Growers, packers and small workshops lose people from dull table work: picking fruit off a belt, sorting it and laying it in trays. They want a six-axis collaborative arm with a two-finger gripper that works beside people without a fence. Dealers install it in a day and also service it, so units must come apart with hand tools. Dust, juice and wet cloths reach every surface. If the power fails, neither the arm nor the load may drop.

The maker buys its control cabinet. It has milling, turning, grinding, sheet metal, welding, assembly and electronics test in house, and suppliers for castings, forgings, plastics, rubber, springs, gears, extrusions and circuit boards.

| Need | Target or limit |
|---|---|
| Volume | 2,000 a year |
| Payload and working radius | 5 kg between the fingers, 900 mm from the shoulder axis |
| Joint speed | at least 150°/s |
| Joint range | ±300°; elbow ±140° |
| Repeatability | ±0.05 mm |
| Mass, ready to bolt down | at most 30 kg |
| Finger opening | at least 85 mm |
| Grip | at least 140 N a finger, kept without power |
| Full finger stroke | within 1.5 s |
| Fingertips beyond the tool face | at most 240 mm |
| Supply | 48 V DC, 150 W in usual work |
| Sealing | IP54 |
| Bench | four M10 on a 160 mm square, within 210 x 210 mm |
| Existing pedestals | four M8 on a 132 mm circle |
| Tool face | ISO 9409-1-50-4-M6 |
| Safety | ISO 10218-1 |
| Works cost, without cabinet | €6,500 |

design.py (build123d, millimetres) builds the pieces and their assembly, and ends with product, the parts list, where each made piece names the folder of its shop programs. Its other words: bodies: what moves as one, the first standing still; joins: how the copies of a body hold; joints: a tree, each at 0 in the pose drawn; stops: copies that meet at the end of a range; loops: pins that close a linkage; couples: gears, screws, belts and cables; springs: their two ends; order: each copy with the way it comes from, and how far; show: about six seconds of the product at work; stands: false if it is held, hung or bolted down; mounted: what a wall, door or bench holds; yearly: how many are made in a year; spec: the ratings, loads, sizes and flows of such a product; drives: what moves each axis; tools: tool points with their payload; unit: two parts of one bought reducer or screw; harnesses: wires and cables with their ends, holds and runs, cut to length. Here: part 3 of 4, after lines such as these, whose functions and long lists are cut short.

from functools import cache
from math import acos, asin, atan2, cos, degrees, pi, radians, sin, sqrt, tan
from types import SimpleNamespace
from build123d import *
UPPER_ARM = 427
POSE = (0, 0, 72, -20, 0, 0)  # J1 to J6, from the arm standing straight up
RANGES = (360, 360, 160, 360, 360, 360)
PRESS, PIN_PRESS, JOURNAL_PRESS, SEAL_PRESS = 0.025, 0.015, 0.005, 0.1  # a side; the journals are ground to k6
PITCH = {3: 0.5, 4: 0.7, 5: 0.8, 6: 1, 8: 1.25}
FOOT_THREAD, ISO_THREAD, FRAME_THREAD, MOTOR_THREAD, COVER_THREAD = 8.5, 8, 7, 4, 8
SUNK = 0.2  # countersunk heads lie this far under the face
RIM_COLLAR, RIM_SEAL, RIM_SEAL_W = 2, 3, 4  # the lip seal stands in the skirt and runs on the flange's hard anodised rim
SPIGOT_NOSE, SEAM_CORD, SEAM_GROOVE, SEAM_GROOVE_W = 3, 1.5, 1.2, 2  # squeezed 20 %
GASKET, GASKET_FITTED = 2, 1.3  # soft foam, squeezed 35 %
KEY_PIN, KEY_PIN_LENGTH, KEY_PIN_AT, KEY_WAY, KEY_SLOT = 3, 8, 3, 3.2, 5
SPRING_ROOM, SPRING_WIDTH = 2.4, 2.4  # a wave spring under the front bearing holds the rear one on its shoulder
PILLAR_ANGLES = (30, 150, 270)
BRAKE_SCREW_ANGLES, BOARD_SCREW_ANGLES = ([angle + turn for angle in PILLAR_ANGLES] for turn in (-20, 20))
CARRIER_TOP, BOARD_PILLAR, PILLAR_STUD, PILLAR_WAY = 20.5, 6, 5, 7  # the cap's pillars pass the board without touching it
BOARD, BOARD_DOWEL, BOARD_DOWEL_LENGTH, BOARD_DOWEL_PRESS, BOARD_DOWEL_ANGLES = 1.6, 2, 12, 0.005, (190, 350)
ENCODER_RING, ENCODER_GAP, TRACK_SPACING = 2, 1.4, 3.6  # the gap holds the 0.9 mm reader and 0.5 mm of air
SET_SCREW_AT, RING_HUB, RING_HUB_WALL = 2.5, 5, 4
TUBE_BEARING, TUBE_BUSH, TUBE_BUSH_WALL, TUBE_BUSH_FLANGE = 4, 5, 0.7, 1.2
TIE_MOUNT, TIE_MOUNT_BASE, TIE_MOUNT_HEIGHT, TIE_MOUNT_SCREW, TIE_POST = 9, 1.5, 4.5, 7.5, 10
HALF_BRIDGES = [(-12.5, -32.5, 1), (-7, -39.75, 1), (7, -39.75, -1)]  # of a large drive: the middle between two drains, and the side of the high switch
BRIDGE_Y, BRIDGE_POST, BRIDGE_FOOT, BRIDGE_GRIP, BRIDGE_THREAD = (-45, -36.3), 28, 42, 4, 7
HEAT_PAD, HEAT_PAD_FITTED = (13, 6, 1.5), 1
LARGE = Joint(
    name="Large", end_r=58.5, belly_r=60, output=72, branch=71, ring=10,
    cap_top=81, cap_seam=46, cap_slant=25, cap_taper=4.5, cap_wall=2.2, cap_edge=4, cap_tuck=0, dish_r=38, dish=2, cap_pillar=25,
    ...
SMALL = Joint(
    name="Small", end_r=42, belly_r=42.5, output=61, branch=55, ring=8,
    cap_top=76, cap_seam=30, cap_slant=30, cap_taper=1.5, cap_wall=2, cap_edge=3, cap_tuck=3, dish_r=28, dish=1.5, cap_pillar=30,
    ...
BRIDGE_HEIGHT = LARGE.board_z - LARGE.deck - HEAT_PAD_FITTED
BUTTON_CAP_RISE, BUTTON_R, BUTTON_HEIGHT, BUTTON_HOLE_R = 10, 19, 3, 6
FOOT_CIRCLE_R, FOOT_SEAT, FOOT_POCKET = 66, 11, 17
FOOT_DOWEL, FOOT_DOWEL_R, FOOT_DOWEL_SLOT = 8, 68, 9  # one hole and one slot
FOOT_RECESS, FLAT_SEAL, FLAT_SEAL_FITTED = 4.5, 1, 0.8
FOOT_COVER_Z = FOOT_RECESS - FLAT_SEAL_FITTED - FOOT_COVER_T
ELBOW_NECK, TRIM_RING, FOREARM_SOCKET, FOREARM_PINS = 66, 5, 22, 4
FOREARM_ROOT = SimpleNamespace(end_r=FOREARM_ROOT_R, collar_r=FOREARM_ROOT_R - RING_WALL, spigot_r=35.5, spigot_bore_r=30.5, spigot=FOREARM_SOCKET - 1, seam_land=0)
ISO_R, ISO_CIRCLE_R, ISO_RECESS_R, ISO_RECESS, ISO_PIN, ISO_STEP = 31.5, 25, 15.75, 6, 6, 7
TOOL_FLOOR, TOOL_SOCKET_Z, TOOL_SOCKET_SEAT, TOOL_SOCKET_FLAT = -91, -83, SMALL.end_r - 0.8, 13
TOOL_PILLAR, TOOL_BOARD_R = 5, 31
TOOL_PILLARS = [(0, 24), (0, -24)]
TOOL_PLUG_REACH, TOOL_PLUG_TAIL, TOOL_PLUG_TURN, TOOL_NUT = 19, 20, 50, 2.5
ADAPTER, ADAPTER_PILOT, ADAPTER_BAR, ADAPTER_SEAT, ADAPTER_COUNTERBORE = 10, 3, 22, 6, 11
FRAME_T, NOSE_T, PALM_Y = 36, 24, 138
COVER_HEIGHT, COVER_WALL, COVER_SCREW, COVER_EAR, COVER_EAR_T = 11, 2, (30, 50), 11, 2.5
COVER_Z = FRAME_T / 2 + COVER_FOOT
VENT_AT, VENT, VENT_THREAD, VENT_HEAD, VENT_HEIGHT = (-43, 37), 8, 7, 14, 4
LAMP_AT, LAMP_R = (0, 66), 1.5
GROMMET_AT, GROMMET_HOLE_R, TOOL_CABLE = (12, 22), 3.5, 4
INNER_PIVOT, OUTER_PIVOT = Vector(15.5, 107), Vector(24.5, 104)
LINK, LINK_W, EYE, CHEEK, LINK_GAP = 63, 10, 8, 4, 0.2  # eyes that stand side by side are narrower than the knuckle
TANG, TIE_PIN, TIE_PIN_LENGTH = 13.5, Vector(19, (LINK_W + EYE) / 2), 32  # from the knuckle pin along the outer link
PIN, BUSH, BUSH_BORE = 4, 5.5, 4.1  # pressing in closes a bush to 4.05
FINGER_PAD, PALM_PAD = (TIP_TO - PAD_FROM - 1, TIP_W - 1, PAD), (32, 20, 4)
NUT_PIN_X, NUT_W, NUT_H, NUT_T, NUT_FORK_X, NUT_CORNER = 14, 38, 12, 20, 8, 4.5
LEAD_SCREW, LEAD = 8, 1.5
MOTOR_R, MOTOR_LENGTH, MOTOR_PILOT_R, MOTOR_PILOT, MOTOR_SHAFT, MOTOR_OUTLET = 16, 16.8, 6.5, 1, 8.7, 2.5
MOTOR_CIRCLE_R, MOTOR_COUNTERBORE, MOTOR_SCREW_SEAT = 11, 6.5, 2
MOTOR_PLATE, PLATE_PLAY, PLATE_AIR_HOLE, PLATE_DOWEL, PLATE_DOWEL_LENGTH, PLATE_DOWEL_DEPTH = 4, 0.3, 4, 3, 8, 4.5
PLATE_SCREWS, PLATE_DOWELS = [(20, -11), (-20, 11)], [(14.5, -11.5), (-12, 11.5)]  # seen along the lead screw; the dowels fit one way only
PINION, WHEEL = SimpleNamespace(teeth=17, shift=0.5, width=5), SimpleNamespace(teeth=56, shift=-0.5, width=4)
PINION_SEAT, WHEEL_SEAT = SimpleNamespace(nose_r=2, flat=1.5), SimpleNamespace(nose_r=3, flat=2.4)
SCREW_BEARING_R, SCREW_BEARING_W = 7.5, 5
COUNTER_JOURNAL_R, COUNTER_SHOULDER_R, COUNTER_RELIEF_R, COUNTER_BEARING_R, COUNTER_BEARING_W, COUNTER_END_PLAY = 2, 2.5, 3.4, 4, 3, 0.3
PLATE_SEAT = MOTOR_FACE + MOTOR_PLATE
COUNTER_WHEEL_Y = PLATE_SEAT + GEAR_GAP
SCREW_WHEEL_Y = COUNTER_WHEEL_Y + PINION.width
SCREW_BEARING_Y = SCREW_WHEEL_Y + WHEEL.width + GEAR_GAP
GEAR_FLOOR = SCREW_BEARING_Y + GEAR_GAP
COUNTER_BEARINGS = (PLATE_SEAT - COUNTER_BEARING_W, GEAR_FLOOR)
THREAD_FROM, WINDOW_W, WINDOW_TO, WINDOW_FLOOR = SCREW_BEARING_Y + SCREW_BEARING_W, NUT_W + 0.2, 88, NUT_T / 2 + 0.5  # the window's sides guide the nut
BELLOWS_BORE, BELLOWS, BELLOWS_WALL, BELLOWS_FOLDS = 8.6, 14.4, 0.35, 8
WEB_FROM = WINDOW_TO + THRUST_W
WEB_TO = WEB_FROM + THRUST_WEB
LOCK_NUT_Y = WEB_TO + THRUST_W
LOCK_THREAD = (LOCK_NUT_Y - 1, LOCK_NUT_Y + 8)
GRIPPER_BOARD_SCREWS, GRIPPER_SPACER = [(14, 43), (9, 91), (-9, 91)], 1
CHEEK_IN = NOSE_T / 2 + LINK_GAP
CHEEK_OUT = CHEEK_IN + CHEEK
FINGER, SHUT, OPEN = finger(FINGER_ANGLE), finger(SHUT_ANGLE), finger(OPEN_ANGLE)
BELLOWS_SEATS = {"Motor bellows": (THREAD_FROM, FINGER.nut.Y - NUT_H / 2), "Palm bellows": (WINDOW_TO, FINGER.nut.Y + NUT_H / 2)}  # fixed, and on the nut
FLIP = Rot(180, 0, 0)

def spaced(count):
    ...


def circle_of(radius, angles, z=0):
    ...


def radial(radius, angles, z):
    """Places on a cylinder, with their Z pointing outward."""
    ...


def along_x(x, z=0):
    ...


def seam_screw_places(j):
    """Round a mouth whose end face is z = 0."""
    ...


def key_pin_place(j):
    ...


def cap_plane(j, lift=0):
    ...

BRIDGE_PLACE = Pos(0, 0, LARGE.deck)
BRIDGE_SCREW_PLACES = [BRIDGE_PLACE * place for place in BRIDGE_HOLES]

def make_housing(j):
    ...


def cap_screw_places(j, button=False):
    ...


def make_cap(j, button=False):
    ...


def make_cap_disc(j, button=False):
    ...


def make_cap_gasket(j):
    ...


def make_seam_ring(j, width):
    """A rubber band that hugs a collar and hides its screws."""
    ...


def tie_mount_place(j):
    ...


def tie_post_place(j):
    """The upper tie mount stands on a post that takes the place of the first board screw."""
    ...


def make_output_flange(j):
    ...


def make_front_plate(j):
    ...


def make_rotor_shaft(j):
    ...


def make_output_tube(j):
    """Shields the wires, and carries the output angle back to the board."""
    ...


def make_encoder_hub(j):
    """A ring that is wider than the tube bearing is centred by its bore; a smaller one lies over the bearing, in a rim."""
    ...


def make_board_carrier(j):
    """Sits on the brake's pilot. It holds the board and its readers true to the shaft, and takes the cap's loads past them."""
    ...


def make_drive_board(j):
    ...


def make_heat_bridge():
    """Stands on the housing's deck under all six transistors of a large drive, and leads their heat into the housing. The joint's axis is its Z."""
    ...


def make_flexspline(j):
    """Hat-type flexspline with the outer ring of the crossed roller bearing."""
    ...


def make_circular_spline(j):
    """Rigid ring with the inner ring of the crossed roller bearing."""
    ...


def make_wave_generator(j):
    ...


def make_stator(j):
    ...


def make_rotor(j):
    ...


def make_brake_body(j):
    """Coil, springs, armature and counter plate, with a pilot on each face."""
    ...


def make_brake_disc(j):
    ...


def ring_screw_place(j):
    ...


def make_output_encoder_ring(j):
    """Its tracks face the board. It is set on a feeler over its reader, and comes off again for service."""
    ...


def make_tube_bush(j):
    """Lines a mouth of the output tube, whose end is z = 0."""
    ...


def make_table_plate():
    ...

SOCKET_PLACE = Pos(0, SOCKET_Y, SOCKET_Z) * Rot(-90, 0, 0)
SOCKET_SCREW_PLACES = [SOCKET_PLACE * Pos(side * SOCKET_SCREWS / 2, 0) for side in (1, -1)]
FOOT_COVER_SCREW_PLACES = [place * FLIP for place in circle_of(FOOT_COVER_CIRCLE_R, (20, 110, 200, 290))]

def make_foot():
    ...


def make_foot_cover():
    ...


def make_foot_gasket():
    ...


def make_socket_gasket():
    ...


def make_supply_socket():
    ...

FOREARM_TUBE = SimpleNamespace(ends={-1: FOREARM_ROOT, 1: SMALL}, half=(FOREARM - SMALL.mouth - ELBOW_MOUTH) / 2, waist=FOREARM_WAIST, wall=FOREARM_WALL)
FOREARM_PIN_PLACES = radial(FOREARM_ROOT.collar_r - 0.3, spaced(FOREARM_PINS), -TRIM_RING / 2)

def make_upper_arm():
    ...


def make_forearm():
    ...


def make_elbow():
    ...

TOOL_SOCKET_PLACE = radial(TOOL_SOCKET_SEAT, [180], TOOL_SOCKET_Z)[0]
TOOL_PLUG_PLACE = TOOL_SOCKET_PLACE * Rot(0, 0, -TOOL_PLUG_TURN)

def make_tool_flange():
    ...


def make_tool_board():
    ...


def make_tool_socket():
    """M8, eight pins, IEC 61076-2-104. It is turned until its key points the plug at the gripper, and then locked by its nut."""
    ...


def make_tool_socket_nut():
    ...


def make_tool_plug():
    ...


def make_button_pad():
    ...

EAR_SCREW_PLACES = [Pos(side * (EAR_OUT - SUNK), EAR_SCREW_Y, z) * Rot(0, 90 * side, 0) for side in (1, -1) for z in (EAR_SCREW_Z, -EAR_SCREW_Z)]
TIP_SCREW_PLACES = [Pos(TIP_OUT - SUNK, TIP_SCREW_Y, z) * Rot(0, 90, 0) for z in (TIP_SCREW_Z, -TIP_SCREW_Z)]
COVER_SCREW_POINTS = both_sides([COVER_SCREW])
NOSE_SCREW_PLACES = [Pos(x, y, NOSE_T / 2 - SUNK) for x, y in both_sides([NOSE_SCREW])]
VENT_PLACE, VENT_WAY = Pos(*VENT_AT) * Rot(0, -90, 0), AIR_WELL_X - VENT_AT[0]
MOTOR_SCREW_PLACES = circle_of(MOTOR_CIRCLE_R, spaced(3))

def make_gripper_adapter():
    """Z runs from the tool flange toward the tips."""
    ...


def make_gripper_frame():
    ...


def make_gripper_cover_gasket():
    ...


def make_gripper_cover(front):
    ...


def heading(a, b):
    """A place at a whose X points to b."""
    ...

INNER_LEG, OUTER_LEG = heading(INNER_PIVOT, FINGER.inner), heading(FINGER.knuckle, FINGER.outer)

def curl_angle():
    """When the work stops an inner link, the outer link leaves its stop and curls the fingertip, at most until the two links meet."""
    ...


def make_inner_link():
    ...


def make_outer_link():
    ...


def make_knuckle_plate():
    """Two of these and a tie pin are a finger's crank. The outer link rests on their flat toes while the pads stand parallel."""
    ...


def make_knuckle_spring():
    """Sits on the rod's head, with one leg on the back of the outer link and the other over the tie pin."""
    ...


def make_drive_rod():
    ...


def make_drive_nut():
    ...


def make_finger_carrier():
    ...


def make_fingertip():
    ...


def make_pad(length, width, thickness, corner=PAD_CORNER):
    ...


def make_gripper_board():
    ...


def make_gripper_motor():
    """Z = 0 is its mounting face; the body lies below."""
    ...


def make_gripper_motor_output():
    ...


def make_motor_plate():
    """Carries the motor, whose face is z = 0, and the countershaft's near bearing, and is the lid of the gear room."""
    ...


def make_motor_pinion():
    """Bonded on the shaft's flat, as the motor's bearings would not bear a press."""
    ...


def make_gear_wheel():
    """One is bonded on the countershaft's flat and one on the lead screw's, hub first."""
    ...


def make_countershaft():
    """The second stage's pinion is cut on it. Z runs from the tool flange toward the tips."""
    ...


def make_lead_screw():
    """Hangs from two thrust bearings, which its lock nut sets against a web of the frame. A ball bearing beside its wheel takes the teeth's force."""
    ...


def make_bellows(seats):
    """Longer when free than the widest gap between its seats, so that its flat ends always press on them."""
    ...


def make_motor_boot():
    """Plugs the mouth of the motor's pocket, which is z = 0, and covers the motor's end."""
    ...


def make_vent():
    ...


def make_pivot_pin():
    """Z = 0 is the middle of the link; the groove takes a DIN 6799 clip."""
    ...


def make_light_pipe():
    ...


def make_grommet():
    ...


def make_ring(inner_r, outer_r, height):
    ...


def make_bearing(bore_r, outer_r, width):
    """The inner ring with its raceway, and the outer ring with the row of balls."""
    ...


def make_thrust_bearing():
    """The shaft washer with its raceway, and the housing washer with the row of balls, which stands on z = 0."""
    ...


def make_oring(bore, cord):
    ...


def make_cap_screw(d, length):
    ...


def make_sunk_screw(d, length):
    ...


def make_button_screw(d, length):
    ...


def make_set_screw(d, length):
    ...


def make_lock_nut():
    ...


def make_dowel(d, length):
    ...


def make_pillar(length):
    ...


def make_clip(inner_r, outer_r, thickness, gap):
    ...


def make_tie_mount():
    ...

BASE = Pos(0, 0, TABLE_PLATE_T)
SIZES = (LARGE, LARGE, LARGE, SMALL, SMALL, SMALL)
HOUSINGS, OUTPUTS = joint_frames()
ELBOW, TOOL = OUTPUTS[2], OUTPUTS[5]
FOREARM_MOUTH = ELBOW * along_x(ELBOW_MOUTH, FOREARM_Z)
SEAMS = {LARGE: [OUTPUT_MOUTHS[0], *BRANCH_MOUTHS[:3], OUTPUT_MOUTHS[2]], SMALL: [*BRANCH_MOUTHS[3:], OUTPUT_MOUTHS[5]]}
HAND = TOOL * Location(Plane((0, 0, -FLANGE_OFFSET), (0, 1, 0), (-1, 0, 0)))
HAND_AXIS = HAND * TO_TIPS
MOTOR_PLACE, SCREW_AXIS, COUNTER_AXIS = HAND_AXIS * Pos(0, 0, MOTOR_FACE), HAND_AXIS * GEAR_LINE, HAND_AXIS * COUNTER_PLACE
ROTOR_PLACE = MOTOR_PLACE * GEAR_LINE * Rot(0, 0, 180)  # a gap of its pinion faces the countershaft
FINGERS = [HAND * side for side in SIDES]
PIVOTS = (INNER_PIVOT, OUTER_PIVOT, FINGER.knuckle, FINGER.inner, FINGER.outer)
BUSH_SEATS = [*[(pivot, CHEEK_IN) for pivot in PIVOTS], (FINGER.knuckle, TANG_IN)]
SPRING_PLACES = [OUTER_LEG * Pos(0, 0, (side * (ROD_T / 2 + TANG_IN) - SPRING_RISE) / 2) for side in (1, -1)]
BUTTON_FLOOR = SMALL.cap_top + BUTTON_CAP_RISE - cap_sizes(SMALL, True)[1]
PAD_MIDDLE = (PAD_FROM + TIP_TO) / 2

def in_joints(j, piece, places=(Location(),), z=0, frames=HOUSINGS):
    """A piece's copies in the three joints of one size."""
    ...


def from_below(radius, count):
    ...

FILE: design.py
def joint_copies(j):
    """The copies of each piece that all joints of one size hold."""
    bearing = make_bearing(j.journal_r, j.bearing_r, j.bearing_w)
    tube_bearing = make_bearing(j.tube_seat_r, j.tube_bearing_r, TUBE_BEARING)
    journals = [Pos(0, 0, j.front_bearing), Pos(0, 0, j.rear_bearing)]
    board_screws = circle_of(j.pillar_r, BOARD_SCREW_ANGLES)
    tie_mount, tie_screw = make_tie_mount(), Pos(0, TIE_MOUNT_SCREW, TIE_MOUNT_BASE)
    return SimpleNamespace(
        housings=in_joints(j, make_housing(j)),
        stators=in_joints(j, make_stator(j)),
        rotors=in_joints(j, make_rotor(j), z=j.stack_from),
        shafts=in_joints(j, make_rotor_shaft(j)),
        inner_rings=in_joints(j, bearing[0], journals),
        outer_rings=in_joints(j, bearing[1], journals),
        wave_washers=in_joints(j, make_ring(j.bearing_r - 0.1 - SPRING_WIDTH, j.bearing_r - 0.1, SPRING_ROOM), z=j.spring_z),
        front_plates=in_joints(j, make_front_plate(j)),
        seals=in_joints(j, make_ring(j.journal_r, j.seal_r + SEAL_PRESS, j.seal_w), z=j.seal_z),
        flexsplines=in_joints(j, make_flexspline(j)),
        circular_splines=in_joints(j, make_circular_spline(j), frames=OUTPUTS),
        wave_generators=in_joints(j, make_wave_generator(j)),
        circlips=in_joints(j, make_clip(j.clip_r, j.nose_r + 2, j.clip_w, 3), z=j.cam_from - j.clip_w),
        brim_orings=in_joints(j, make_oring(j.brim_oring, 1), z=j.brim - 0.4),
        output_orings=in_joints(j, make_oring(j.output_oring, 1), z=j.gear_face + 0.4, frames=OUTPUTS),
        gear_screws=in_joints(j, make_cap_screw(j.screw, j.gear_screw_length), from_below(j.gear_circle_r, j.gear_screws), j.brim - j.outer_ring),
        flanges=in_joints(j, make_output_flange(j), frames=OUTPUTS),
        nose_seals=in_joints(j, make_ring(j.stub_r, j.nose_seal_r + SEAL_PRESS, j.nose_seal_w), z=j.stub_end, frames=OUTPUTS),
        rim_seals=in_joints(j, make_ring(j.rim_seal_r, j.skirt_r + SEAL_PRESS, RIM_SEAL_W), z=j.rim_seal_z),
        output_screws=in_joints(j, make_cap_screw(j.screw, j.output_screw_length), from_below(j.output_circle_r, j.output_screws), j.seat, OUTPUTS),
        tubes=in_joints(j, make_output_tube(j), frames=OUTPUTS),
        tube_bushes=in_joints(j, make_tube_bush(j), [Pos(0, 0, j.tube_start) * FLIP, Pos(0, 0, j.tube_end)], frames=OUTPUTS),
        tie_mounts=in_joints(j, tie_mount, [tie_mount_place(j)], frames=OUTPUTS),
        tie_screws=in_joints(j, make_button_screw(3, 6), [tie_mount_place(j) * tie_screw], frames=OUTPUTS),
        brake_bodies=in_joints(j, make_brake_body(j)),
        brake_discs=in_joints(j, make_brake_disc(j)),
        carriers=in_joints(j, make_board_carrier(j)),
        brake_screws=in_joints(j, make_cap_screw(3, 25), circle_of(j.pillar_r, BRAKE_SCREW_ANGLES), j.carrier_top),
        hubs=in_joints(j, make_encoder_hub(j)),
        set_screws=in_joints(j, make_set_screw(3, 6), radial(j.flat + 6, [180], j.hub_z + SET_SCREW_AT)),
        motor_rings=in_joints(j, make_ring(*j.motor_track, ENCODER_RING), z=j.motor_ring_z),
        output_rings=in_joints(j, make_output_encoder_ring(j)),
        ring_screws=in_joints(j, make_set_screw(3, RING_HUB_WALL), [ring_screw_place(j)]),
        tube_inner_rings=in_joints(j, tube_bearing[0], z=j.hub_top - TUBE_BEARING, frames=OUTPUTS),
        tube_outer_rings=in_joints(j, tube_bearing[1], z=j.hub_top - TUBE_BEARING),
        board_pillars=in_joints(j, make_pillar(BOARD_PILLAR), board_screws, j.carrier_top),
        board_dowels=in_joints(j, make_dowel(BOARD_DOWEL, BOARD_DOWEL_LENGTH), circle_of(j.pillar_r, BOARD_DOWEL_ANGLES), j.board_top - BOARD_DOWEL_LENGTH),
        boards=in_joints(j, make_drive_board(j), z=j.board_z),
        board_screws=in_joints(j, make_button_screw(3, 6), board_screws[1:], j.board_top),
        tie_posts=in_joints(j, make_pillar(TIE_POST), board_screws[:1], j.board_top),
        post_mounts=in_joints(j, tie_mount, [tie_post_place(j)]),
        post_screws=in_joints(j, make_button_screw(3, 6), [tie_post_place(j) * tie_screw]),
        cap_pillars=in_joints(j, make_pillar(j.cap_pillar), circle_of(j.pillar_r, PILLAR_ANGLES), j.carrier_top),
        gaskets=in_joints(j, make_cap_gasket(j), [Location(cap_plane(j, (GASKET_FITTED - GASKET) / 2)) * Pos(j.slope * GASKET_FITTED / 2, 0)]),
        caps=in_joints(j, make_cap(j)),
        cap_screws=in_joints(j, make_sunk_screw(3, 12), cap_screw_places(j)),
        discs=in_joints(j, make_cap_disc(j), z=j.cap_top - j.dish),
        seam_rings=[mouth * ring for ring in [make_seam_ring(j, j.ring)] for mouth in SEAMS[j]],
        seam_orings=[mouth * Pos(0, 0, -j.seam_seal_at) * ring for ring in [make_oring(j.seam_oring, SEAM_CORD)] for mouth in SEAMS[j]],
        seam_screws=[mouth * place * make_sunk_screw(j.screw, j.seam_screw_length) for mouth in SEAMS[j] for place in seam_screw_places(j)],
        key_pins=[mouth * key_pin_place(j) * FLIP * make_dowel(KEY_PIN, KEY_PIN_LENGTH) for mouth in SEAMS[j]],
    )


if __name__ == "__main__":
    large, small = joint_copies(LARGE), joint_copies(SMALL)
    pivot_pin, pin_clip = make_pivot_pin(), make_clip(1.6, 3.5, 0.6, 2.2)
    inner_link, outer_link, rod, carrier, fingertip = make_inner_link(), make_outer_link(), make_drive_rod(), make_finger_carrier(), make_fingertip()
    finger_pad, knuckle_plate, knuckle_spring = make_pad(*FINGER_PAD), make_knuckle_plate(), make_knuckle_spring()
    bush = make_ring(BUSH_BORE / 2, BUSH / 2 + PRESS, CHEEK)
    thrust_bearing, web_faces = make_thrust_bearing(), [HAND_AXIS * Pos(0, 0, WEB_FROM) * FLIP, HAND_AXIS * Pos(0, 0, WEB_TO)]
    screw_bearing, screw_journal = make_bearing(WHEEL_SEAT.nose_r, SCREW_BEARING_R, SCREW_BEARING_W), SCREW_AXIS * Pos(0, 0, SCREW_BEARING_Y)
    counter_bearing, counter_journals = make_bearing(COUNTER_JOURNAL_R, COUNTER_BEARING_R, COUNTER_BEARING_W), [COUNTER_AXIS * Pos(0, 0, y) for y in COUNTER_BEARINGS]
    gear_wheel = make_gear_wheel()
    hand_face, cover_rim = HAND * Pos(0, 0, FRAME_T / 2), HAND * Pos(0, 0, COVER_Z)

    assembly = Compound(children=[
        BASE * make_table_plate(),  # Table plate-1
        BASE * make_foot(),  # Foot-1
        *[BASE * place * make_cap_screw(8, 25) for place in circle_of(FOOT_CIRCLE_R, spaced(4), FOOT_SEAT)],  # Foot screw
        *[BASE * place * make_dowel(FOOT_DOWEL, 16) for place in circle_of(FOOT_DOWEL_R, (0, 180), -10)],  # Foot dowel
        BASE * Pos(0, 0, FOOT_RECESS - (FLAT_SEAL + FLAT_SEAL_FITTED) / 2) * make_foot_gasket(),  # Foot gasket-1
        BASE * Pos(0, 0, FOOT_COVER_Z) * make_foot_cover(),  # Foot cover-1
        *[BASE * Pos(0, 0, FOOT_COVER_Z + SUNK) * place * make_sunk_screw(3, 10) for place in FOOT_COVER_SCREW_PLACES],  # Foot cover screw
        BASE * SOCKET_PLACE * Pos(0, 0, FLAT_SEAL_FITTED / 2) * make_socket_gasket(),  # Socket gasket-1
        BASE * SOCKET_PLACE * Pos(0, 0, FLAT_SEAL_FITTED) * make_supply_socket(),  # Supply socket-1
        *[BASE * place * Pos(0, 0, FLAT_SEAL_FITTED + 3) * make_cap_screw(3, 10) for place in SOCKET_SCREW_PLACES],  # Socket screw
        *large.housings,  # Large housing
        *large.stators,  # Large stator
        *large.rotors,  # Large rotor
        *large.shafts,  # Large rotor shaft
        *large.inner_rings,  # Large bearing inner ring
        *large.outer_rings,  # Large bearing outer ring
        *large.wave_washers,  # Large wave washer
        *large.front_plates,  # Large front plate
        *large.seals,  # Large shaft seal
        *large.flexsplines,  # Large flexspline
        *large.circular_splines,  # Large circular spline
        *large.wave_generators,  # Large wave generator
        *large.circlips,  # Large circlip
        *large.brim_orings,  # Large brim O-ring
        *large.output_orings,  # Large output O-ring
        *large.gear_screws,  # Large gear screw
        *large.flanges,  # Large output flange
        *large.nose_seals,  # Large nose seal
        *large.rim_seals,  # Large rim seal
        *large.output_screws,  # Large output screw
        *large.tubes,  # Large output tube
        *large.tube_bushes,  # Large tube bush
        *large.brake_bodies,  # Large brake body
        *large.brake_discs,  # Large brake disc
        *large.hubs,  # Large encoder hub
        *large.motor_rings,  # Large motor encoder ring
        *large.output_rings,  # Large output encoder ring
        *large.tube_inner_rings,  # Large tube bearing inner ring
        *large.tube_outer_rings,  # Large tube bearing outer ring
        *large.carriers,  # Large board carrier
        *large.boards,  # Large drive board
        *in_joints(LARGE, make_heat_bridge(), [BRIDGE_PLACE]),  # Heat bridge
        *in_joints(LARGE, make_cap_screw(3, 10), BRIDGE_SCREW_PLACES, BRIDGE_GRIP),  # Heat bridge screw
        *in_joints(LARGE, make_pad(*HEAT_PAD, 0.5), [BRIDGE_PLACE * Pos(x, y) for x, y, _ in HALF_BRIDGES], BRIDGE_HEIGHT + (HEAT_PAD_FITTED - HEAT_PAD[2]) / 2),  # Thermal pad
        *large.gaskets,  # Large cap gasket
        *large.seam_rings,  # Large seam ring
        *large.seam_orings,  # Large seam O-ring
        *large.seam_screws,  # Large seam screw
        *small.housings,  # Small housing
        *small.stators,  # Small stator
        *small.rotors,  # Small rotor
        *small.shafts,  # Small rotor shaft
        *small.inner_rings,  # Small bearing inner ring
        *small.outer_rings,  # Small bearing outer ring
        *small.wave_washers,  # Small wave washer
        *small.front_plates,  # Small front plate
        *small.seals,  # Small shaft seal
        *small.flexsplines,  # Small flexspline
        *small.circular_splines,  # Small circular spline
        *small.wave_generators,  # Small wave generator
        *small.circlips,  # Small circlip
        *small.brim_orings,  # Small brim O-ring
        *small.output_orings,  # Small output O-ring
        *small.gear_screws,  # Small gear screw
        *small.flanges,  # Small output flange
        *small.nose_seals,  # Small nose seal
        *small.rim_seals,  # Small rim seal
        *small.output_screws,  # Small output screw
        *small.tubes,  # Small output tube
        *small.tube_bushes,  # Small tube bush
        *small.brake_bodies,  # Small brake body
        *small.brake_discs,  # Small brake disc
        *small.hubs,  # Small encoder hub
        *small.motor_rings,  # Small motor encoder ring
        *small.output_rings,  # Small output encoder ring
        *small.tube_inner_rings,  # Small tube bearing inner ring
        *small.tube_outer_rings,  # Small tube bearing outer ring
        *small.carriers,  # Small board carrier
        *small.boards,  # Small drive board
        *small.gaskets,  # Small cap gasket
        *small.seam_rings,  # Small seam ring
        *small.seam_orings,  # Small seam O-ring
        *small.seam_screws,  # Small seam screw
        *(large.brake_screws + small.brake_screws),  # Brake screw
        *(large.set_screws + small.set_screws),  # Hub set screw
        *(large.board_pillars + small.board_pillars),  # Board pillar
        *(large.board_dowels + small.board_dowels),  # Board dowel
        *(large.board_screws + small.board_screws),  # Board screw
        *(large.ring_screws + small.ring_screws),  # Ring set screw
        *(large.key_pins + small.key_pins),  # Key pin
        *(large.tie_posts + small.tie_posts),  # Tie post
        *(large.tie_mounts + small.tie_mounts + large.post_mounts + small.post_mounts),  # Tie mount
        *(large.tie_screws + small.tie_screws + large.post_screws + small.post_screws),  # Tie mount screw
        *large.cap_pillars,  # Large cap pillar
        *large.caps,  # Large cap
        *large.discs,  # Large cap disc
        *small.cap_pillars[:6],  # Small cap pillar
        *small.caps[:2],  # Small cap
        *small.discs[:2],  # Small cap disc
        *(large.cap_screws + small.cap_screws[:6]),  # Cap screw
        *[HOUSINGS[5] * place * make_sunk_screw(3, 12) for place in cap_screw_places(SMALL, True)],  # Cap screw
        *[HOUSINGS[5] * place * make_pillar(SMALL.cap_pillar + BUTTON_CAP_RISE) for place in circle_of(SMALL.pillar_r, PILLAR_ANGLES, SMALL.carrier_top)],  # Tall cap pillar
        HOUSINGS[5] * make_cap(SMALL, True),  # Tall cap-1
        HOUSINGS[5] * Pos(0, 0, BUTTON_FLOOR) * make_cap_disc(SMALL, True),  # Tall cap disc-1
        HOUSINGS[5] * Pos(0, 0, BUTTON_FLOOR) * make_button_pad(),  # Button pad-1
        HOUSINGS[1] * along_x(UPPER_ARM / 2) * make_upper_arm(),  # Upper arm-1
        ELBOW * make_elbow(),  # Elbow-1
        FOREARM_MOUTH * Pos(0, 0, FOREARM_TUBE.half) * make_forearm(),  # Forearm-1
        *[FOREARM_MOUTH * place * FLIP * make_dowel(KEY_PIN, KEY_PIN_LENGTH) for place in FOREARM_PIN_PLACES],  # Forearm pin
        FOREARM_MOUTH * make_seam_ring(FOREARM_ROOT, TRIM_RING),  # Trim ring-1
        TOOL * make_tool_flange(),  # Tool flange-1
        *[TOOL * Pos(x, y, TOOL_FLOOR) * make_pillar(TOOL_PILLAR) for x, y in TOOL_PILLARS],  # Tool board pillar
        TOOL * Pos(0, 0, TOOL_FLOOR + TOOL_PILLAR) * make_tool_board(),  # Tool board-1
        *[TOOL * Pos(x, y, TOOL_FLOOR + TOOL_PILLAR + BOARD) * make_button_screw(3, 5) for x, y in TOOL_PILLARS],  # Tool board screw
        TOOL * TOOL_SOCKET_PLACE * make_tool_socket(),  # Tool socket-1
        TOOL * TOOL_SOCKET_PLACE * make_tool_socket_nut(),  # Tool socket nut-1
        TOOL * TOOL_PLUG_PLACE * make_tool_plug(),  # Tool plug-1
        HAND_AXIS * make_gripper_adapter(),  # Gripper adapter-1
        HAND_AXIS * Pos(0, ISO_CIRCLE_R, -6) * make_dowel(ISO_PIN, 14),  # Adapter dowel-1
        *[HAND_AXIS * place * make_button_screw(6, 12) for place in circle_of(ISO_CIRCLE_R, spaced(4), ADAPTER_SEAT)],  # Adapter screw
        HAND * make_gripper_frame(),  # Gripper frame-1
        *[HAND * place * make_sunk_screw(3, 12) for place in EAR_SCREW_PLACES],  # Ear screw
        *[HAND * place * make_sunk_screw(3, 6) for place in NOSE_SCREW_PLACES],  # Nose screw
        MOTOR_PLACE * make_gripper_motor(),  # Gripper motor-1
        ROTOR_PLACE * make_gripper_motor_output(),  # Gripper motor output-1
        *[MOTOR_PLACE * place * Pos(0, 0, MOTOR_SCREW_SEAT) * make_button_screw(3, 5) for place in MOTOR_SCREW_PLACES],  # Gripper motor screw
        MOTOR_PLACE * make_motor_plate(),  # Motor plate-1
        *[MOTOR_PLACE * Pos(x, y) * FLIP * make_cap_screw(3, 10) for x, y in PLATE_SCREWS],  # Motor plate screw
        *[HAND_AXIS * Pos(x, y, PLATE_SEAT + PLATE_DOWEL_DEPTH) * FLIP * make_dowel(PLATE_DOWEL, PLATE_DOWEL_LENGTH) for x, y in PLATE_DOWELS],  # Motor plate dowel
        ROTOR_PLACE * Pos(0, 0, MOTOR_SHAFT - PINION.width) * make_motor_pinion(),  # Motor pinion-1
        COUNTER_AXIS * make_countershaft(),  # Countershaft-1
        COUNTER_AXIS * Pos(0, 0, COUNTER_WHEEL_Y) * gear_wheel,  # Gear wheel-1
        SCREW_AXIS * Pos(0, 0, SCREW_WHEEL_Y) * gear_wheel,  # Gear wheel-2
        *[journal * counter_bearing[0] for journal in counter_journals],  # Countershaft bearing inner ring
        *[journal * counter_bearing[1] for journal in counter_journals],  # Countershaft bearing outer ring
        screw_journal * screw_bearing[0],  # Screw bearing inner ring-1
        screw_journal * screw_bearing[1],  # Screw bearing outer ring-1
        SCREW_AXIS * make_lead_screw(),  # Lead screw-1
        *[face * thrust_bearing[0] for face in web_faces],  # Thrust bearing shaft ring
        *[face * thrust_bearing[1] for face in web_faces],  # Thrust bearing housing ring
        HAND_AXIS * Pos(0, 0, LOCK_NUT_Y) * make_lock_nut(),  # Lock nut-1
        HAND * Pos(0, FINGER.nut.Y) * make_drive_nut(),  # Drive nut-1
        HAND_AXIS * make_bellows(BELLOWS_SEATS["Motor bellows"]),  # Motor bellows-1
        HAND_AXIS * make_bellows(BELLOWS_SEATS["Palm bellows"]),  # Palm bellows-1
        HAND_AXIS * Pos(0, 0, ADAPTER) * make_motor_boot(),  # Motor boot-1
        HAND * VENT_PLACE * make_vent(),  # Gripper vent-1
        *[side * Pos(FINGER.nut) * Pos(0, 0, -NUT_T / 2) * make_dowel(PIN, NUT_T) for side in FINGERS],  # Nut pin
        *[side * heading(FINGER.nut, FINGER.knuckle) * rod for side in FINGERS],  # Drive rod
        *[side * Pos(FINGER.nut) * Pos(0, 0, z) * bush for side in FINGERS for z in (0, -CHEEK)],  # Rod bush
        *[side * INNER_LEG * inner_link for side in FINGERS],  # Inner link
        *[side * OUTER_LEG * outer_link for side in FINGERS],  # Outer link
        *[side * OUTER_LEG * Pos(0, 0, z) * knuckle_plate for side in FINGERS for z in (CHEEK_IN, -CHEEK_OUT)],  # Knuckle plate
        *[side * OUTER_LEG * Pos(TIE_PIN) * Pos(0, 0, -TIE_PIN_LENGTH / 2) * make_dowel(PIN, TIE_PIN_LENGTH) for side in FINGERS],  # Tie pin
        *[side * place * knuckle_spring for side in FINGERS for place in SPRING_PLACES],  # Knuckle spring
        *[side * Pos(pivot) * Pos(0, 0, z) * bush for side in FINGERS for pivot, gap in BUSH_SEATS for z in (gap, -gap - CHEEK)],  # Link bush
        *[HAND * Pos(way * pivot.X, pivot.Y) * pivot_pin for way in (1, -1) for pivot in PIVOTS],  # Pivot pin
        *[HAND * Pos(way * pivot.X, pivot.Y, -CHEEK_OUT - 0.72) * Rot(0, 0, 90) * pin_clip for way in (1, -1) for pivot in PIVOTS],  # Pin clip
        *[side * Pos(FINGER.inner) * carrier for side in FINGERS],  # Finger carrier
        *[side * Pos(FINGER.inner) * fingertip for side in FINGERS],  # Fingertip
        *[side * Pos(FINGER.inner) * place * make_sunk_screw(3, 10) for side in FINGERS for place in TIP_SCREW_PLACES],  # Fingertip screw
        *[side * Pos(FINGER.inner) * Location(Plane((-LINK_W / 2, PAD_MIDDLE), (0, 1, 0), (-1, 0, 0))) * finger_pad for side in FINGERS],  # Finger pad
        HAND_AXIS * Pos(0, 0, PALM_Y) * make_pad(*PALM_PAD),  # Palm pad-1
        *[hand_face * Pos(x, y) * make_ring(1.6, 3, GRIPPER_SPACER) for x, y in GRIPPER_BOARD_SCREWS],  # Gripper board spacer
        hand_face * Pos(0, 0, GRIPPER_SPACER) * make_gripper_board(),  # Gripper board-1
        *[hand_face * Pos(x, y, GRIPPER_SPACER + BOARD) * make_button_screw(3, 8) for x, y in GRIPPER_BOARD_SCREWS],  # Gripper board screw
        *[side * Pos(0, 0, FRAME_T / 2) * make_gripper_cover_gasket() for side in FINGERS],  # Gripper cover gasket
        cover_rim * make_gripper_cover(True),  # Gripper front cover-1
        FINGERS[1] * Pos(0, 0, COVER_Z) * make_gripper_cover(False),  # Gripper rear cover-1
        *[side * Pos(x, y, COVER_Z + COVER_EAR_T) * make_button_screw(4, 10) for side in FINGERS for x, y in COVER_SCREW_POINTS],  # Gripper cover screw
        cover_rim * Pos(*GROMMET_AT, COVER_HEIGHT) * make_grommet(),  # Grommet-1
        cover_rim * Pos(*LAMP_AT, COVER_HEIGHT) * make_light_pipe(),  # Light pipe-1
    ])


# ================================================================ product
GREY, WHITE, BLUE, BLACK = "#9b9fa5", "#f1f0ee", "#1b3492", "#1b1c1f"
LINKS = ("base", "shoulder", "upper arm", "forearm", "wrist 1", "wrist 2", "tool")
AXES = ("J1", "J2", "J3", "J4", "J5", "J6")
HOUSING_LINK, OUTPUT_LINK = (1, 2, 2, 3, 4, 5), (0, 1, 3, 4, 5, 6)
AXIS_SENSE = (1, 1, 1, -1, 1, 1)
HANDS = ("left", "right")


def at(place, x=0, y=0, z=0):
    return [round(v, 4) for v in (place * Pos(x, y, z)).position]


def way(place, x=0, y=0, z=0):
    return [round(v, 7) for v in (place * Pos(x, y, z)).position - place.position]


def some(name, count, batch=0):
    return [f"{name}-{batch * count + k + 1}" for k in range(count)]


def of(k, piece, count=1):
    """The copies of a piece in joint k."""
    return some(f"{SIZES[k].name} {piece}", count, k % 3)


def put(copies, place, travel, x=0, y=0, z=0):
    return {"put": copies, "from": way(place, x, y, z), "travel": travel}


def group(name, *steps):
    return {"group": name, "steps": list(steps)}


def made(name, material, finish):
    return {name: {"folder": name.lower().replace(" ", "_"), "material": material, "finish": finish}}


def bought(title, material, finish, grams, **more):
    return {"bought": title, "material": material, "finish": finish, "grams": grams, **more}


def thread(place, d, length, male=False, pitch=None):
    return {"male": male, "d": d, "pitch": pitch or PITCH[d], "from": at(place), "to": at(place, z=length)}


def pillar(length):
    threads = [thread(Location(), 3, -PILLAR_STUD, True), thread(Pos(0, 0, length), 3, -min(9, length - 0.5))]
    return bought(f"hexagon pillar M3 x {length}, male-female", "brass", "brass", round(0.17 * length, 1), threads=threads)


# At peak torque the gear pushes its wave generator along the shaft with 164 N (large) or 64 N (small); the wave springs press harder.
UNITS = {
    LARGE: SimpleNamespace(motor="2 N m 630 W", brake="2.5 N m 10 W", bearing=6806, tube_bearing=6704, spring="0.5 thick, 3.8 high when free, 215 N",
                           grams=dict(stator=720, rotor=205, flexspline=720, spline=560, cam=180, brake=350, disc=70, inner=10, outer=14, track=15, hub=20)),
    SMALL: SimpleNamespace(motor="0.35 N m 110 W", brake="0.5 N m 5 W", bearing=6804, tube_bearing=6701, spring="0.3 thick, 3.6 high when free, 100 N",
                           grams=dict(stator=155, rotor=43, flexspline=205, spline=250, cam=65, brake=160, disc=30, inner=7, outer=11, track=7, hub=16)),
}


def joint_pieces(j):
    unit, n = UNITS[j], j.name
    grams = unit.grams
    motor = f"frameless brushless motor {2 * j.stator_r:g} x {j.stack}, 48 V {unit.motor} 3000 rpm"
    gear = f"strain wave reducer size {j.gear_size}, 100:1, hollow hat type simple unit (SHG-{j.gear_size}-100-2SO) with its {2 * j.gear_r} mm crossed roller bearing and lip seal, cam bored to order"
    brake = f"spring-applied brake 48 V {unit.brake}"
    bearing = f"ball bearing {unit.bearing}-2Z {2 * j.journal_r:g}x{2 * j.bearing_r:g}x{j.bearing_w}"
    tube_bearing = f"ball bearing {unit.tube_bearing}-2RS {2 * j.tube_seat_r:g}x{2 * j.tube_bearing_r:g}x{TUBE_BEARING}"
    output_threads = [thread(place, j.screw, 3 * j.screw) for place in circle_of(j.output_circle_r, spaced(j.output_screws), j.gear_face)]
    nonius = lambda radius, pole_pairs, pole: f"magnetic nonius encoder ring {2 * radius:g} mm, {pole_pairs} pole pairs of {pole} mm poles"
    body, cap = (GREY, WHITE) if j is LARGE else (WHITE, GREY)
    return {
        **made(f"{n} housing", "aluminium A380", f"{body} paint"),
        **made(f"{n} cap", "ABS", f"{cap} plastic"),
        **made(f"{n} cap disc", "PC", f"{cap} plastic"),
        **made(f"{n} cap gasket", "foam", f"{GREY} rubber"),  # closed-cell EPDM foam
        **made(f"{n} seam ring", "silicone", f"{BLUE} rubber"),
        **made(f"{n} output flange", "aluminium 7075-T6", "aluminium"),
        **made(f"{n} front plate", "aluminium 6061-T6", "aluminium"),
        **made(f"{n} encoder hub", "aluminium 6061-T6", "aluminium"),
        **made(f"{n} board carrier", "aluminium 6061-T6", "aluminium"),
        **made(f"{n} rotor shaft", "alloy steel 42CrMo4", "steel"),
        **made(f"{n} output tube", "stainless steel 304", "stainless steel"),
        **made(f"{n} drive board", "FR4", "green plastic"),
        f"{n} stator": bought(motor, "steel", "copper", grams["stator"]),
        f"{n} rotor": bought(motor, "steel", "steel", grams["rotor"]),
        f"{n} flexspline": bought(gear, "steel", "steel", grams["flexspline"]),
        f"{n} circular spline": bought(gear, "steel", "steel", grams["spline"], threads=output_threads),
        f"{n} wave generator": bought(gear, "steel", "steel", grams["cam"]),
        f"{n} brake body": bought(brake, "steel", "blackened steel", grams["brake"]),
        f"{n} brake disc": bought(brake, "steel", "steel", grams["disc"]),
        f"{n} bearing inner ring": bought(bearing, "steel", "steel", grams["inner"]),
        f"{n} bearing outer ring": bought(bearing, "steel", "steel", grams["outer"]),
        f"{n} tube bearing inner ring": bought(tube_bearing, "steel", "steel", round(j.tube_seat_r / 5, 1)),
        f"{n} tube bearing outer ring": bought(tube_bearing, "steel", "steel", round(j.tube_seat_r / 2.5, 1)),
        f"{n} motor encoder ring": bought(nonius(j.motor_track[1], *j.motor_poles), "steel", "blackened steel", grams["track"]),
        f"{n} output encoder ring": bought(nonius(j.output_track_r, *j.output_poles) + ", on a hub", "steel", "blackened steel", grams["hub"],
                                           threads=[thread(ring_screw_place(j), 3, -RING_HUB_WALL)]),
        f"{n} shaft seal": bought(f"shaft seal {2 * j.journal_r:g}x{2 * j.seal_r:g}x{j.seal_w} NBR", "rubber NBR", "black rubber", j.seal_w - 2),
        f"{n} nose seal": bought(f"shaft seal {2 * j.stub_r:g}x{2 * j.nose_seal_r:g}x{j.nose_seal_w} NBR", "rubber NBR", "black rubber", round(j.stub_r / 7, 1)),  # keeps the gear's grease out of the rotor shaft, and so off the brake
        f"{n} rim seal": bought(f"low-friction shaft seal {2 * j.rim_seal_r:g}x{2 * j.skirt_r:g}x{RIM_SEAL_W}, NBR with a PTFE-faced lip", "rubber NBR", "black rubber", round(j.skirt_r / 9)),
        f"{n} tube bush": bought(f"nylon cable bush with a rounded mouth, for a {2 * j.tube_bore_r:g} mm bore", "PA6", "white plastic", round(j.tube_bore_r / 25, 1)),
        f"{n} wave washer": bought(f"nested wave spring washer for a {2 * j.bearing_r} mm bearing, 2 turns of 4 waves, {unit.spring} as fitted", "spring steel", "steel",
                                   round(j.bearing_r**2 / 200, 1)),
        f"{n} circlip": bought(f"circlip DIN 471 {2 * j.nose_r} x {j.clip_w}", "spring steel", "blackened steel", j.clip_w**2, flexible=True),
        f"{n} brim O-ring": {"bought": f"ORING {j.brim_oring}x1"},
        f"{n} output O-ring": {"bought": f"ORING {j.output_oring}x1"},
        f"{n} seam O-ring": {"bought": f"ORING {j.seam_oring}x{SEAM_CORD}"},
        f"{n} gear screw": {"bought": f"ISO4762 M{j.screw}x{j.gear_screw_length}"},
        f"{n} output screw": {"bought": f"ISO4762 M{j.screw}x{j.output_screw_length}"},
        f"{n} seam screw": {"bought": f"ISO10642 M{j.screw}x{j.seam_screw_length}"},
        f"{n} cap pillar": pillar(j.cap_pillar),
    }

# 160 N a jaw takes 470 N at the nut when open and 980 N when shut. The screw runs in lithium grease with MoS2, NLGI 2, at a friction of 0.10 to 0.14:
# that asks 0.75 N m at most, and the screw then locks itself.
# The gears run in the same grease. Their bores and the countershaft's outer rings take oil-proof retaining compound.
GRIPPER_MOTOR = (f"flat brushless motor {2 * MOTOR_R} x {MOTOR_LENGTH} in a closed case (3216W012BXTH), 20 W, 0.038 N m rated, 0.09 N m peak at 5 A, "
                 "up to 10000 rpm on 24 V, with Hall encoder, shaft cut and flatted to order")
SCREW_BEARING = f"ball bearing 696-2RS {2 * WHEEL_SEAT.nose_r}x{2 * SCREW_BEARING_R:g}x{SCREW_BEARING_W}"
COUNTER_BEARING = f"ball bearing MR84-2Z {2 * COUNTER_JOURNAL_R}x{2 * COUNTER_BEARING_R}x{COUNTER_BEARING_W}"
THRUST_BEARING = "thrust ball bearing F6-12M 6x12x4.5"
BUSH_GRADE = "fibre-reinforced with solid lubricant, 80 MPa static (iglidur G or its like)"
# Screws through ABS go in dry. All others, and the tool socket, take medium thread lock, which also seals them; it is no join here
PIECES = {
    **joint_pieces(LARGE),
    **joint_pieces(SMALL),
    **made("Table plate", "aluminium 6061-T6", "aluminium"),
    **made("Foot", "aluminium A356", f"{GREY} paint"),
    **made("Foot cover", "aluminium 5052-H32", "aluminium"),
    **made("Foot gasket", "rubber NBR", f"{BLACK} rubber"),
    **made("Heat bridge", "aluminium 6061-T6", "aluminium"),
    **made("Upper arm", "aluminium A356", f"{GREY} paint"),
    **made("Elbow", "aluminium A356", f"{WHITE} paint"),
    **made("Forearm", "aluminium A356", f"{WHITE} paint"),
    **made("Trim ring", "silicone", f"{BLUE} rubber"),
    **made("Tall cap", "ABS", f"{GREY} plastic"),
    **made("Tall cap disc", "PC", f"{GREY} plastic"),
    **made("Tool flange", "aluminium 6061-T6", "aluminium"),
    **made("Tool board", "FR4", "green plastic"),
    **made("Gripper adapter", "aluminium 6061-T6", "aluminium"),
    **made("Gripper frame", "aluminium 6061-T6", "black anodised"),
    **made("Gripper front cover", "ABS", "#34363b plastic"),
    **made("Gripper rear cover", "ABS", "#34363b plastic"),
    **made("Gripper cover gasket", "foam", f"{BLACK} rubber"),  # closed-cell EPDM foam
    **made("Motor boot", "rubber NBR", f"{BLACK} rubber"),
    **made("Motor plate", "aluminium 6061-T6", "aluminium"),
    **made("Motor pinion", "alloy steel 42CrMo4", "steel"),
    **made("Countershaft", "alloy steel 42CrMo4", "steel"),
    **made("Gear wheel", "alloy steel 42CrMo4", "steel"),
    **made("Gripper board", "FR4", "green plastic"),
    **made("Drive nut", "phosphor bronze", "bronze"),
    **made("Drive rod", "aluminium 6061-T6", "aluminium"),
    **made("Inner link", "aluminium 6061-T6", "black anodised"),
    **made("Outer link", "aluminium 6061-T6", "black anodised"),
    **made("Knuckle plate", "aluminium 6061-T6", "black anodised"),
    **made("Knuckle spring", "spring steel", "blackened steel"),
    **made("Finger carrier", "aluminium 6061-T6", "aluminium"),
    **made("Fingertip", "aluminium 6061-T6", "aluminium"),
    **made("Finger pad", "rubber NBR", f"{BLACK} rubber"),
    **made("Palm pad", "rubber NR", "#c4b08a rubber"),
    "Foot screw": {"bought": "ISO4762 M8x25"},
    "Foot dowel": {"bought": "ISO2338 8x16"},
    "Foot cover screw": {"bought": "ISO10642 M3x10"},
    "Socket screw": {"bought": "ISO4762 M3x10"},
    "Brake screw": {"bought": "ISO4762 M3x25"},
    "Heat bridge screw": {"bought": "ISO4762 M3x10"},
    "Hub set screw": {"bought": "ISO4026 M3x6"},
    "Ring set screw": {"bought": "ISO4026 M3x4"},
    "Board screw": {"bought": "ISO7380 M3x6"},
    "Board dowel": {"bought": f"ISO2338 {BOARD_DOWEL}x{BOARD_DOWEL_LENGTH}"},
    "Tie mount screw": {"bought": "ISO7380 M3x6"},
    "Cap screw": {"bought": "ISO10642 M3x12"},
    "Key pin": {"bought": "ISO2338 3x8"},
    "Forearm pin": {"bought": "ISO2338 3x8"},
    "Tool board screw": {"bought": "ISO7380 M3x5"},
    "Adapter dowel": {"bought": "ISO2338 6x14"},
    "Adapter screw": {"bought": "ISO7380 M6x12"},
    "Ear screw": {"bought": "ISO10642 M3x12"},
    "Gripper motor screw": {"bought": "ISO7380 M3x5"},
    "Motor plate screw": {"bought": "ISO4762 M3x10"},
    "Motor plate dowel": {"bought": f"ISO2338 {PLATE_DOWEL}x{PLATE_DOWEL_LENGTH}"},
    "Gripper board screw": {"bought": "ISO7380 M3x8"},
    "Gripper cover screw": {"bought": "ISO7380 M4x10", "finish": "stainless steel"},
    "Nose screw": {"bought": "ISO10642 M3x6"},
    "Tie pin": {"bought": f"ISO2338 {PIN}x{TIE_PIN_LENGTH}"},
    "Fingertip screw": {"bought": "ISO10642 M3x10"},
    "Nut pin": {"bought": "ISO2338 4x20"},
    "Pin clip": {"bought": "DIN6799 3.2"},
    "Lock nut": {"bought": "ISO7040 M5"},
    "Thrust bearing shaft ring": bought(THRUST_BEARING, "steel", "steel", 0.8),
    "Thrust bearing housing ring": bought(THRUST_BEARING, "steel", "steel", 1.4),
    "Screw bearing inner ring": bought(SCREW_BEARING, "steel", "steel", 1.2),
    "Screw bearing outer ring": bought(SCREW_BEARING, "steel", "steel", 2.7),
    "Countershaft bearing inner ring": bought(COUNTER_BEARING, "steel", "steel", 0.2),
    "Countershaft bearing outer ring": bought(COUNTER_BEARING, "steel", "steel", 0.4),
    "Board pillar": pillar(BOARD_PILLAR),
    "Tie post": pillar(TIE_POST),
    "Tall cap pillar": pillar(SMALL.cap_pillar + BUTTON_CAP_RISE),
    "Tool board pillar": pillar(TOOL_PILLAR),
    "Tie mount": bought("four-way cable tie mount for an M3 screw", "PA6", "white plastic", 0.3),
    "Supply socket": bought("heavy-duty bulkhead socket size 3A, 12 crimp contacts of 10 A and earth to its housing, with locking lever", "zinc", "#7d858c paint", 45),
    "Socket gasket": bought("flange gasket for a size 3A housing", "rubber NBR", "black rubber", 0.9),
    "Thermal pad": bought("putty-soft insulating thermal pad 13 x 6 x 1.5, 6 W/mK", "silicone", "grey rubber", 0.3),
    "Tool socket": bought("M8 panel socket, 8 pins, positionable, with leads", "brass", "chrome", 6, threads=[thread(Pos(0, 0, -8), 8, 17, True, 1)]),
    "Tool socket nut": bought("lock nut M8x1 for a panel socket", "brass", "chrome", 0.8, threads=[thread(Location(), 8, TOOL_NUT, False, 1)]),
    "Tool plug": bought("M8 angled cable plug, 8 pins", "PA6", "black plastic", 8, threads=[thread(Pos(0, 0, 3), 8, 6, False, 1)]),
    "Button pad": bought("membrane keypad 38 mm, five keys and status lamp, 5 V", "PC", f"{BLACK} plastic", 6),
    "Gripper motor": bought(GRIPPER_MOTOR, "steel", "blackened steel", 59, threads=[thread(place, 3, -MOTOR_THREAD) for place in MOTOR_SCREW_PLACES]),
    "Gripper motor output": bought(GRIPPER_MOTOR, "steel", "steel", 6),
    "Lead screw": bought("lead screw Tr8x1.5 with machined ends", "stainless steel 304", "stainless steel", 20,
                         threads=[thread(Pos(0, 0, THREAD_FROM), LEAD_SCREW, WINDOW_TO - THREAD_FROM, True, LEAD),
                                  thread(Pos(0, 0, LOCK_THREAD[0]), 5, LOCK_THREAD[1] - LOCK_THREAD[0], True)]),
    **{name: bought(f"NBR screw bellows {BELLOWS_BORE} x {BELLOWS}, 34 long when free and 6 when shut, {name.split()[0].lower()} side", "rubber NBR", "black rubber", 0.7)
       for name in BELLOWS_SEATS},
    "Gripper vent": bought("screw-in membrane vent M8x1.25 with its sealing ring, IP67", "stainless steel 304", "stainless steel", 5, threads=[thread(Location(), VENT, -VENT_THREAD, True)]),
    "Pivot pin": bought("hardened hinge pin 4 x 32.6 with head and clip groove", "stainless steel 420", "stainless steel", 3.8),
    "Link bush": bought(f"polymer plain bearing 4x5.5x4, {BUSH_GRADE}", "PA6-GF30", "dark grey plastic", 0.1),
    "Rod bush": bought(f"polymer sleeve bearing 4x5.5x4, {BUSH_GRADE}", "PA6-GF30", "dark grey plastic", 0.1),
    "Gripper board spacer": bought("nylon spacer 3.2x6x1", "PA6", "white plastic", 0.05),
    "Light pipe": bought("panel light pipe 3 x 6", "PC", "clear", 0.06),
    "Grommet": bought("strain relief grommet for a 7 mm hole, bought moulded onto the 4 mm tool cable", "rubber", "black rubber", 0.3),
}


def link_bushes(hand, *pivots):
    return [name for pivot in pivots for name in some("Link bush", 2, len(BUSH_SEATS) * hand + pivot)]


def pinned(hand, *pivots):
    return [f"{piece}-{5 * hand + pivot + 1}" for pivot in pivots for piece in ("Pivot pin", "Pin clip")]


def cap_of(k):
    """Cap, disc and pillars of joint k."""
    return (["Tall cap-1"], ["Tall cap disc-1"], some("Tall cap pillar", 3)) if k == 5 else (of(k, "cap"), of(k, "cap disc"), of(k, "cap pillar", 3))


def tie_post_of(k):
    """Post, mount and screw of the upper tie of joint k."""
    return [f"Tie post-{k + 1}", *[f"{piece}-{len(AXES) + k + 1}" for piece in ("Tie mount", "Tie mount screw")]]


def bridge_of(k):
    """Heat bridge, screws and pads of joint k; the small drives need none."""
    return [some("Heat bridge", 1, k), some("Heat bridge screw", 2, k), some("Thermal pad", len(HALF_BRIDGES), k)] if SIZES[k] is LARGE else []


# Each seam from the base out: its size and number, the piece with the mouth, the piece with the spigot, and their link
SEAM_LIST = [(LARGE, 0, "Foot-1", "Large output flange-1", 0), (LARGE, 1, "Large housing-1", "Large output flange-2", 1),
             (LARGE, 2, "Large housing-2", "Upper arm-1", 2), (LARGE, 3, "Large housing-3", "Upper arm-1", 2),
             (LARGE, 4, "Elbow-1", "Large output flange-3", 3), (SMALL, 0, "Small housing-1", "Forearm-1", 3),
             (SMALL, 1, "Small housing-2", "Small output flange-1", 4), (SMALL, 2, "Small housing-3", "Small output flange-2", 5),
             (SMALL, 3, "Tool flange-1", "Small output flange-3", 6)]


def list_bodies():
    bodies = {name: [] for name in LINKS}
    for k, axis in enumerate(AXES):
        ones = lambda *pieces: [name for piece in pieces for name in of(k, piece)]
        bodies[LINKS[HOUSING_LINK[k]]] += [
            *ones("housing", "stator", "wave washer", "front plate", "shaft seal", "rim seal", "flexspline", "brim O-ring"),
            *ones("brake body", "board carrier", "drive board", "cap gasket"), *some("Board dowel", 2, k), *some("Board screw", 2, k), *tie_post_of(k),
            *of(k, "bearing outer ring", 2), *of(k, "gear screw", SIZES[k].gear_screws), *sum(cap_of(k), []),
            *some("Brake screw", 3, k), *some("Board pillar", 3, k), *some("Cap screw", 3, k), *sum(bridge_of(k), [])]
        bodies[LINKS[OUTPUT_LINK[k]]] += [
            *ones("circular spline", "output O-ring", "output flange", "nose seal", "output tube", "output encoder ring", "tube bearing inner ring"),
            *of(k, "output screw", SIZES[k].output_screws), *of(k, "tube bush", 2), f"Tie mount-{k + 1}", f"Tie mount screw-{k + 1}", f"Ring set screw-{k + 1}"]
        bodies[f"{axis} rotor"] = [
            *ones("rotor shaft", "rotor", "wave generator", "circlip", "brake disc", "encoder hub", "motor encoder ring", "tube bearing outer ring"),
            *of(k, "bearing inner ring", 2), f"Hub set screw-{k + 1}"]
    for k, (j, n, _, _, link) in enumerate(SEAM_LIST):
        bodies[LINKS[link]] += [f"{j.name} seam ring-{n + 1}", f"{j.name} seam O-ring-{n + 1}", f"Key pin-{k + 1}", *some(f"{j.name} seam screw", j.seam_screws, n)]
    bodies["upper arm"] += ["Upper arm-1"]
    bodies["wrist 2"] += ["Button pad-1"]
    bodies["forearm"] += ["Elbow-1", "Forearm-1", "Trim ring-1", *some("Forearm pin", FOREARM_PINS)]
    bodies["tool"] += [
        "Tool flange-1", "Tool board-1", "Tool socket-1", "Tool socket nut-1", "Tool plug-1", *some("Tool board pillar", 2), *some("Tool board screw", 2),
        "Gripper adapter-1", "Adapter dowel-1", *some("Adapter screw", 4), "Gripper frame-1", *some("Ear screw", 4), "Gripper motor-1",
        *some("Gripper motor screw", 3), "Motor plate-1", *some("Motor plate screw", 2), *some("Motor plate dowel", 2), "Screw bearing outer ring-1",
        *some("Countershaft bearing outer ring", 2), *some("Thrust bearing housing ring", 2), "Palm pad-1", "Gripper board-1",
        *some("Gripper board spacer", 3), *some("Gripper board screw", 3), "Gripper front cover-1", "Gripper rear cover-1",
        *some("Gripper cover screw", 4), *some("Nose screw", 2), "Grommet-1", "Light pipe-1", *pinned(0, 0, 1), *pinned(1, 0, 1),
        *some("Gripper cover gasket", 2), "Motor boot-1", "Gripper vent-1", "Motor bellows-1", "Palm bellows-1"]
    bodies["gripper rotor"] = ["Gripper motor output-1", "Motor pinion-1"]
    bodies["countershaft"] = ["Countershaft-1", "Gear wheel-1", *some("Countershaft bearing inner ring", 2)]
    bodies["lead screw"] = ["Lead screw-1", "Gear wheel-2", "Screw bearing inner ring-1", "Lock nut-1", *some("Thrust bearing shaft ring", 2)]
    bodies["drive nut"] = ["Drive nut-1", *some("Nut pin", 2)]
    for h, hand in enumerate(HANDS):
        bodies[f"{hand} rod"] = [f"Drive rod-{h + 1}", *some("Rod bush", 2, h), *pinned(h, 2)]
        bodies[f"{hand} inner link"] = [f"Inner link-{h + 1}", *link_bushes(h, 0, 3)]
        bodies[f"{hand} knuckle"] = [*some("Knuckle plate", 2, h), f"Tie pin-{h + 1}", *link_bushes(h, 1, 2), *some("Knuckle spring", 2, h)]
        bodies[f"{hand} outer link"] = [f"Outer link-{h + 1}", *link_bushes(h, 4, 5)]
        bodies[f"{hand} finger"] = [f"Finger carrier-{h + 1}", f"Fingertip-{h + 1}", f"Finger pad-{h + 1}", *some("Fingertip screw", 2, h), *pinned(h, 3, 4)]
    return bodies


def list_joins():
    joins = []
    for k in range(6):
        pair = lambda a, b, how: [*of(k, a), *of(k, b), how]
        joins += [pair("stator", "housing", "glue"), pair("rotor", "rotor shaft", "glue"), pair("shaft seal", "front plate", "press"),
                  pair("output tube", "output flange", "press"), pair("nose seal", "output flange", "press"), pair("motor encoder ring", "encoder hub", "glue"),
                  pair("tube bearing outer ring", "encoder hub", "glue"), pair("wave generator", "rotor shaft", "press"), pair("rim seal", "housing", "press"),
                  *[[bush, *of(k, "output tube"), "press"] for bush in of(k, "tube bush", 2)],
                  *[[dowel, *of(k, "board carrier"), "press"] for dowel in some("Board dowel", 2, k)],
                  *[[ring, *of(k, "rotor shaft"), "press"] for ring in of(k, "bearing inner ring", 2)], [*cap_of(k)[1], *cap_of(k)[0], "glue"]]
    joins += [[pad, *bridge, "glue"] for bridge, _, pads in map(bridge_of, range(3)) for pad in pads]  # the pad's tacky face
    joins += [[f"Key pin-{k + 1}", spigot, "press"] for k, (_, _, _, spigot, _) in enumerate(SEAM_LIST)]
    joins += [[pin, "Table plate-1", "press"] for pin in some("Foot dowel", 2)]
    joins += [["Forearm-1", "Elbow-1", "glue"], *[[pin, "Forearm-1", "press"] for pin in some("Forearm pin", FOREARM_PINS)]]
    joins += [["Button pad-1", "Tall cap-1", "glue"], ["Adapter dowel-1", "Gripper adapter-1", "press"], ["Palm pad-1", "Gripper frame-1", "glue"],
              ["Light pipe-1", "Gripper front cover-1", "glue"], ["Motor boot-1", "Gripper frame-1", "press"],
              *[[gasket, "Gripper frame-1", "glue"] for gasket in some("Gripper cover gasket", 2)]]
    joins += [["Motor pinion-1", "Gripper motor output-1", "glue"], ["Gear wheel-1", "Countershaft-1", "glue"], ["Gear wheel-2", "Lead screw-1", "glue"],
              ["Countershaft bearing outer ring-1", "Motor plate-1", "glue"], ["Countershaft bearing outer ring-2", "Gripper frame-1", "glue"],
              *[[dowel, "Gripper frame-1", "press"] for dowel in some("Motor plate dowel", 2)]]
    for h in range(2):
        joins += [[f"Finger pad-{h + 1}", f"Fingertip-{h + 1}", "glue"], [f"Nut pin-{h + 1}", "Drive nut-1", "press"]]
        for bushes, piece in ((some("Rod bush", 2, h), "Drive rod"), (link_bushes(h, 0, 3), "Inner link"), (link_bushes(h, 4, 5), "Outer link")):
            joins += [[bush, f"{piece}-{h + 1}", "press"] for bush in bushes]
        for n, plate in enumerate(some("Knuckle plate", 2, h)):
            joins += [[copy, plate, "press"] for copy in (*link_bushes(h, 1, 2)[n::2], f"Tie pin-{h + 1}")]
    return joins


def hinge(name, on, moves, place, sense=1, **more):
    return {"name": name, "type": "hinge", "on": on, "moves": moves, "at": at(place), "axis": way(place, z=sense), **more}


GRIP_RANGE = [round(pose.nut.Y - FINGER.nut.Y, 2) for pose in (OPEN, SHUT)]
CURL = round(curl_angle(), 1)
STRAIGHT = {f"{hand} curl": 0 for hand in HANDS}  # the springs keep the pads parallel until the work stops an inner link
JOINTS = [
    *[hinge(axis, LINKS[k], LINKS[k + 1], HOUSINGS[k], AXIS_SENSE[k], range=[-RANGES[k] - POSE[k], RANGES[k] - POSE[k]]) for k, axis in enumerate(AXES)],
    *[hinge(f"{axis} rotor", LINKS[HOUSING_LINK[k]], f"{axis} rotor", HOUSINGS[k], AXIS_SENSE[k]) for k, axis in enumerate(AXES)],
    {"name": "grip", "type": "slide", "on": "tool", "moves": "drive nut", "at": at(HAND, y=FINGER.nut.Y), "axis": way(HAND, y=1), "range": GRIP_RANGE, "after": STRAIGHT},
    hinge("lead screw", "tool", "lead screw", HAND_AXIS * Pos(0, 0, WEB_FROM), after=STRAIGHT),
    hinge("countershaft", "tool", "countershaft", COUNTER_AXIS * Pos(0, 0, GEAR_FLOOR)),
    hinge("gripper rotor", "tool", "gripper rotor", MOTOR_PLACE),
    *[joint for hand, side in zip(HANDS, FINGERS) for joint in (
        hinge(f"{hand} rod", "drive nut", f"{hand} rod", side * Pos(FINGER.nut)),
        hinge(f"{hand} knuckle", "tool", f"{hand} knuckle", side * Pos(OUTER_PIVOT)),
        hinge(f"{hand} curl", f"{hand} knuckle", f"{hand} outer link", side * Pos(FINGER.knuckle), -1, range=[0, CURL]),
        hinge(f"{hand} inner link", "tool", f"{hand} inner link", side * Pos(INNER_PIVOT)),
        hinge(f"{hand} finger", f"{hand} inner link", f"{hand} finger", side * Pos(FINGER.inner)))],
]
LOOPS = [{"between": [f"{hand} {body}" for body in bodies], "at": at(side * Pos(pivot)), "axis": way(side, z=1)}
         for hand, side in zip(HANDS, FINGERS) for *bodies, pivot in (("rod", "knuckle", FINGER.knuckle), ("finger", "outer link", FINGER.outer))]
CURL_STOPS = [{"joint": f"{hand} curl", "at": angle, "between": [f"Outer link-{h + 1}", other]}
              for h, hand in enumerate(HANDS) for angle, other in ((0, f"Knuckle plate-{2 * h + 1}"), (CURL, f"Inner link-{h + 1}"))]
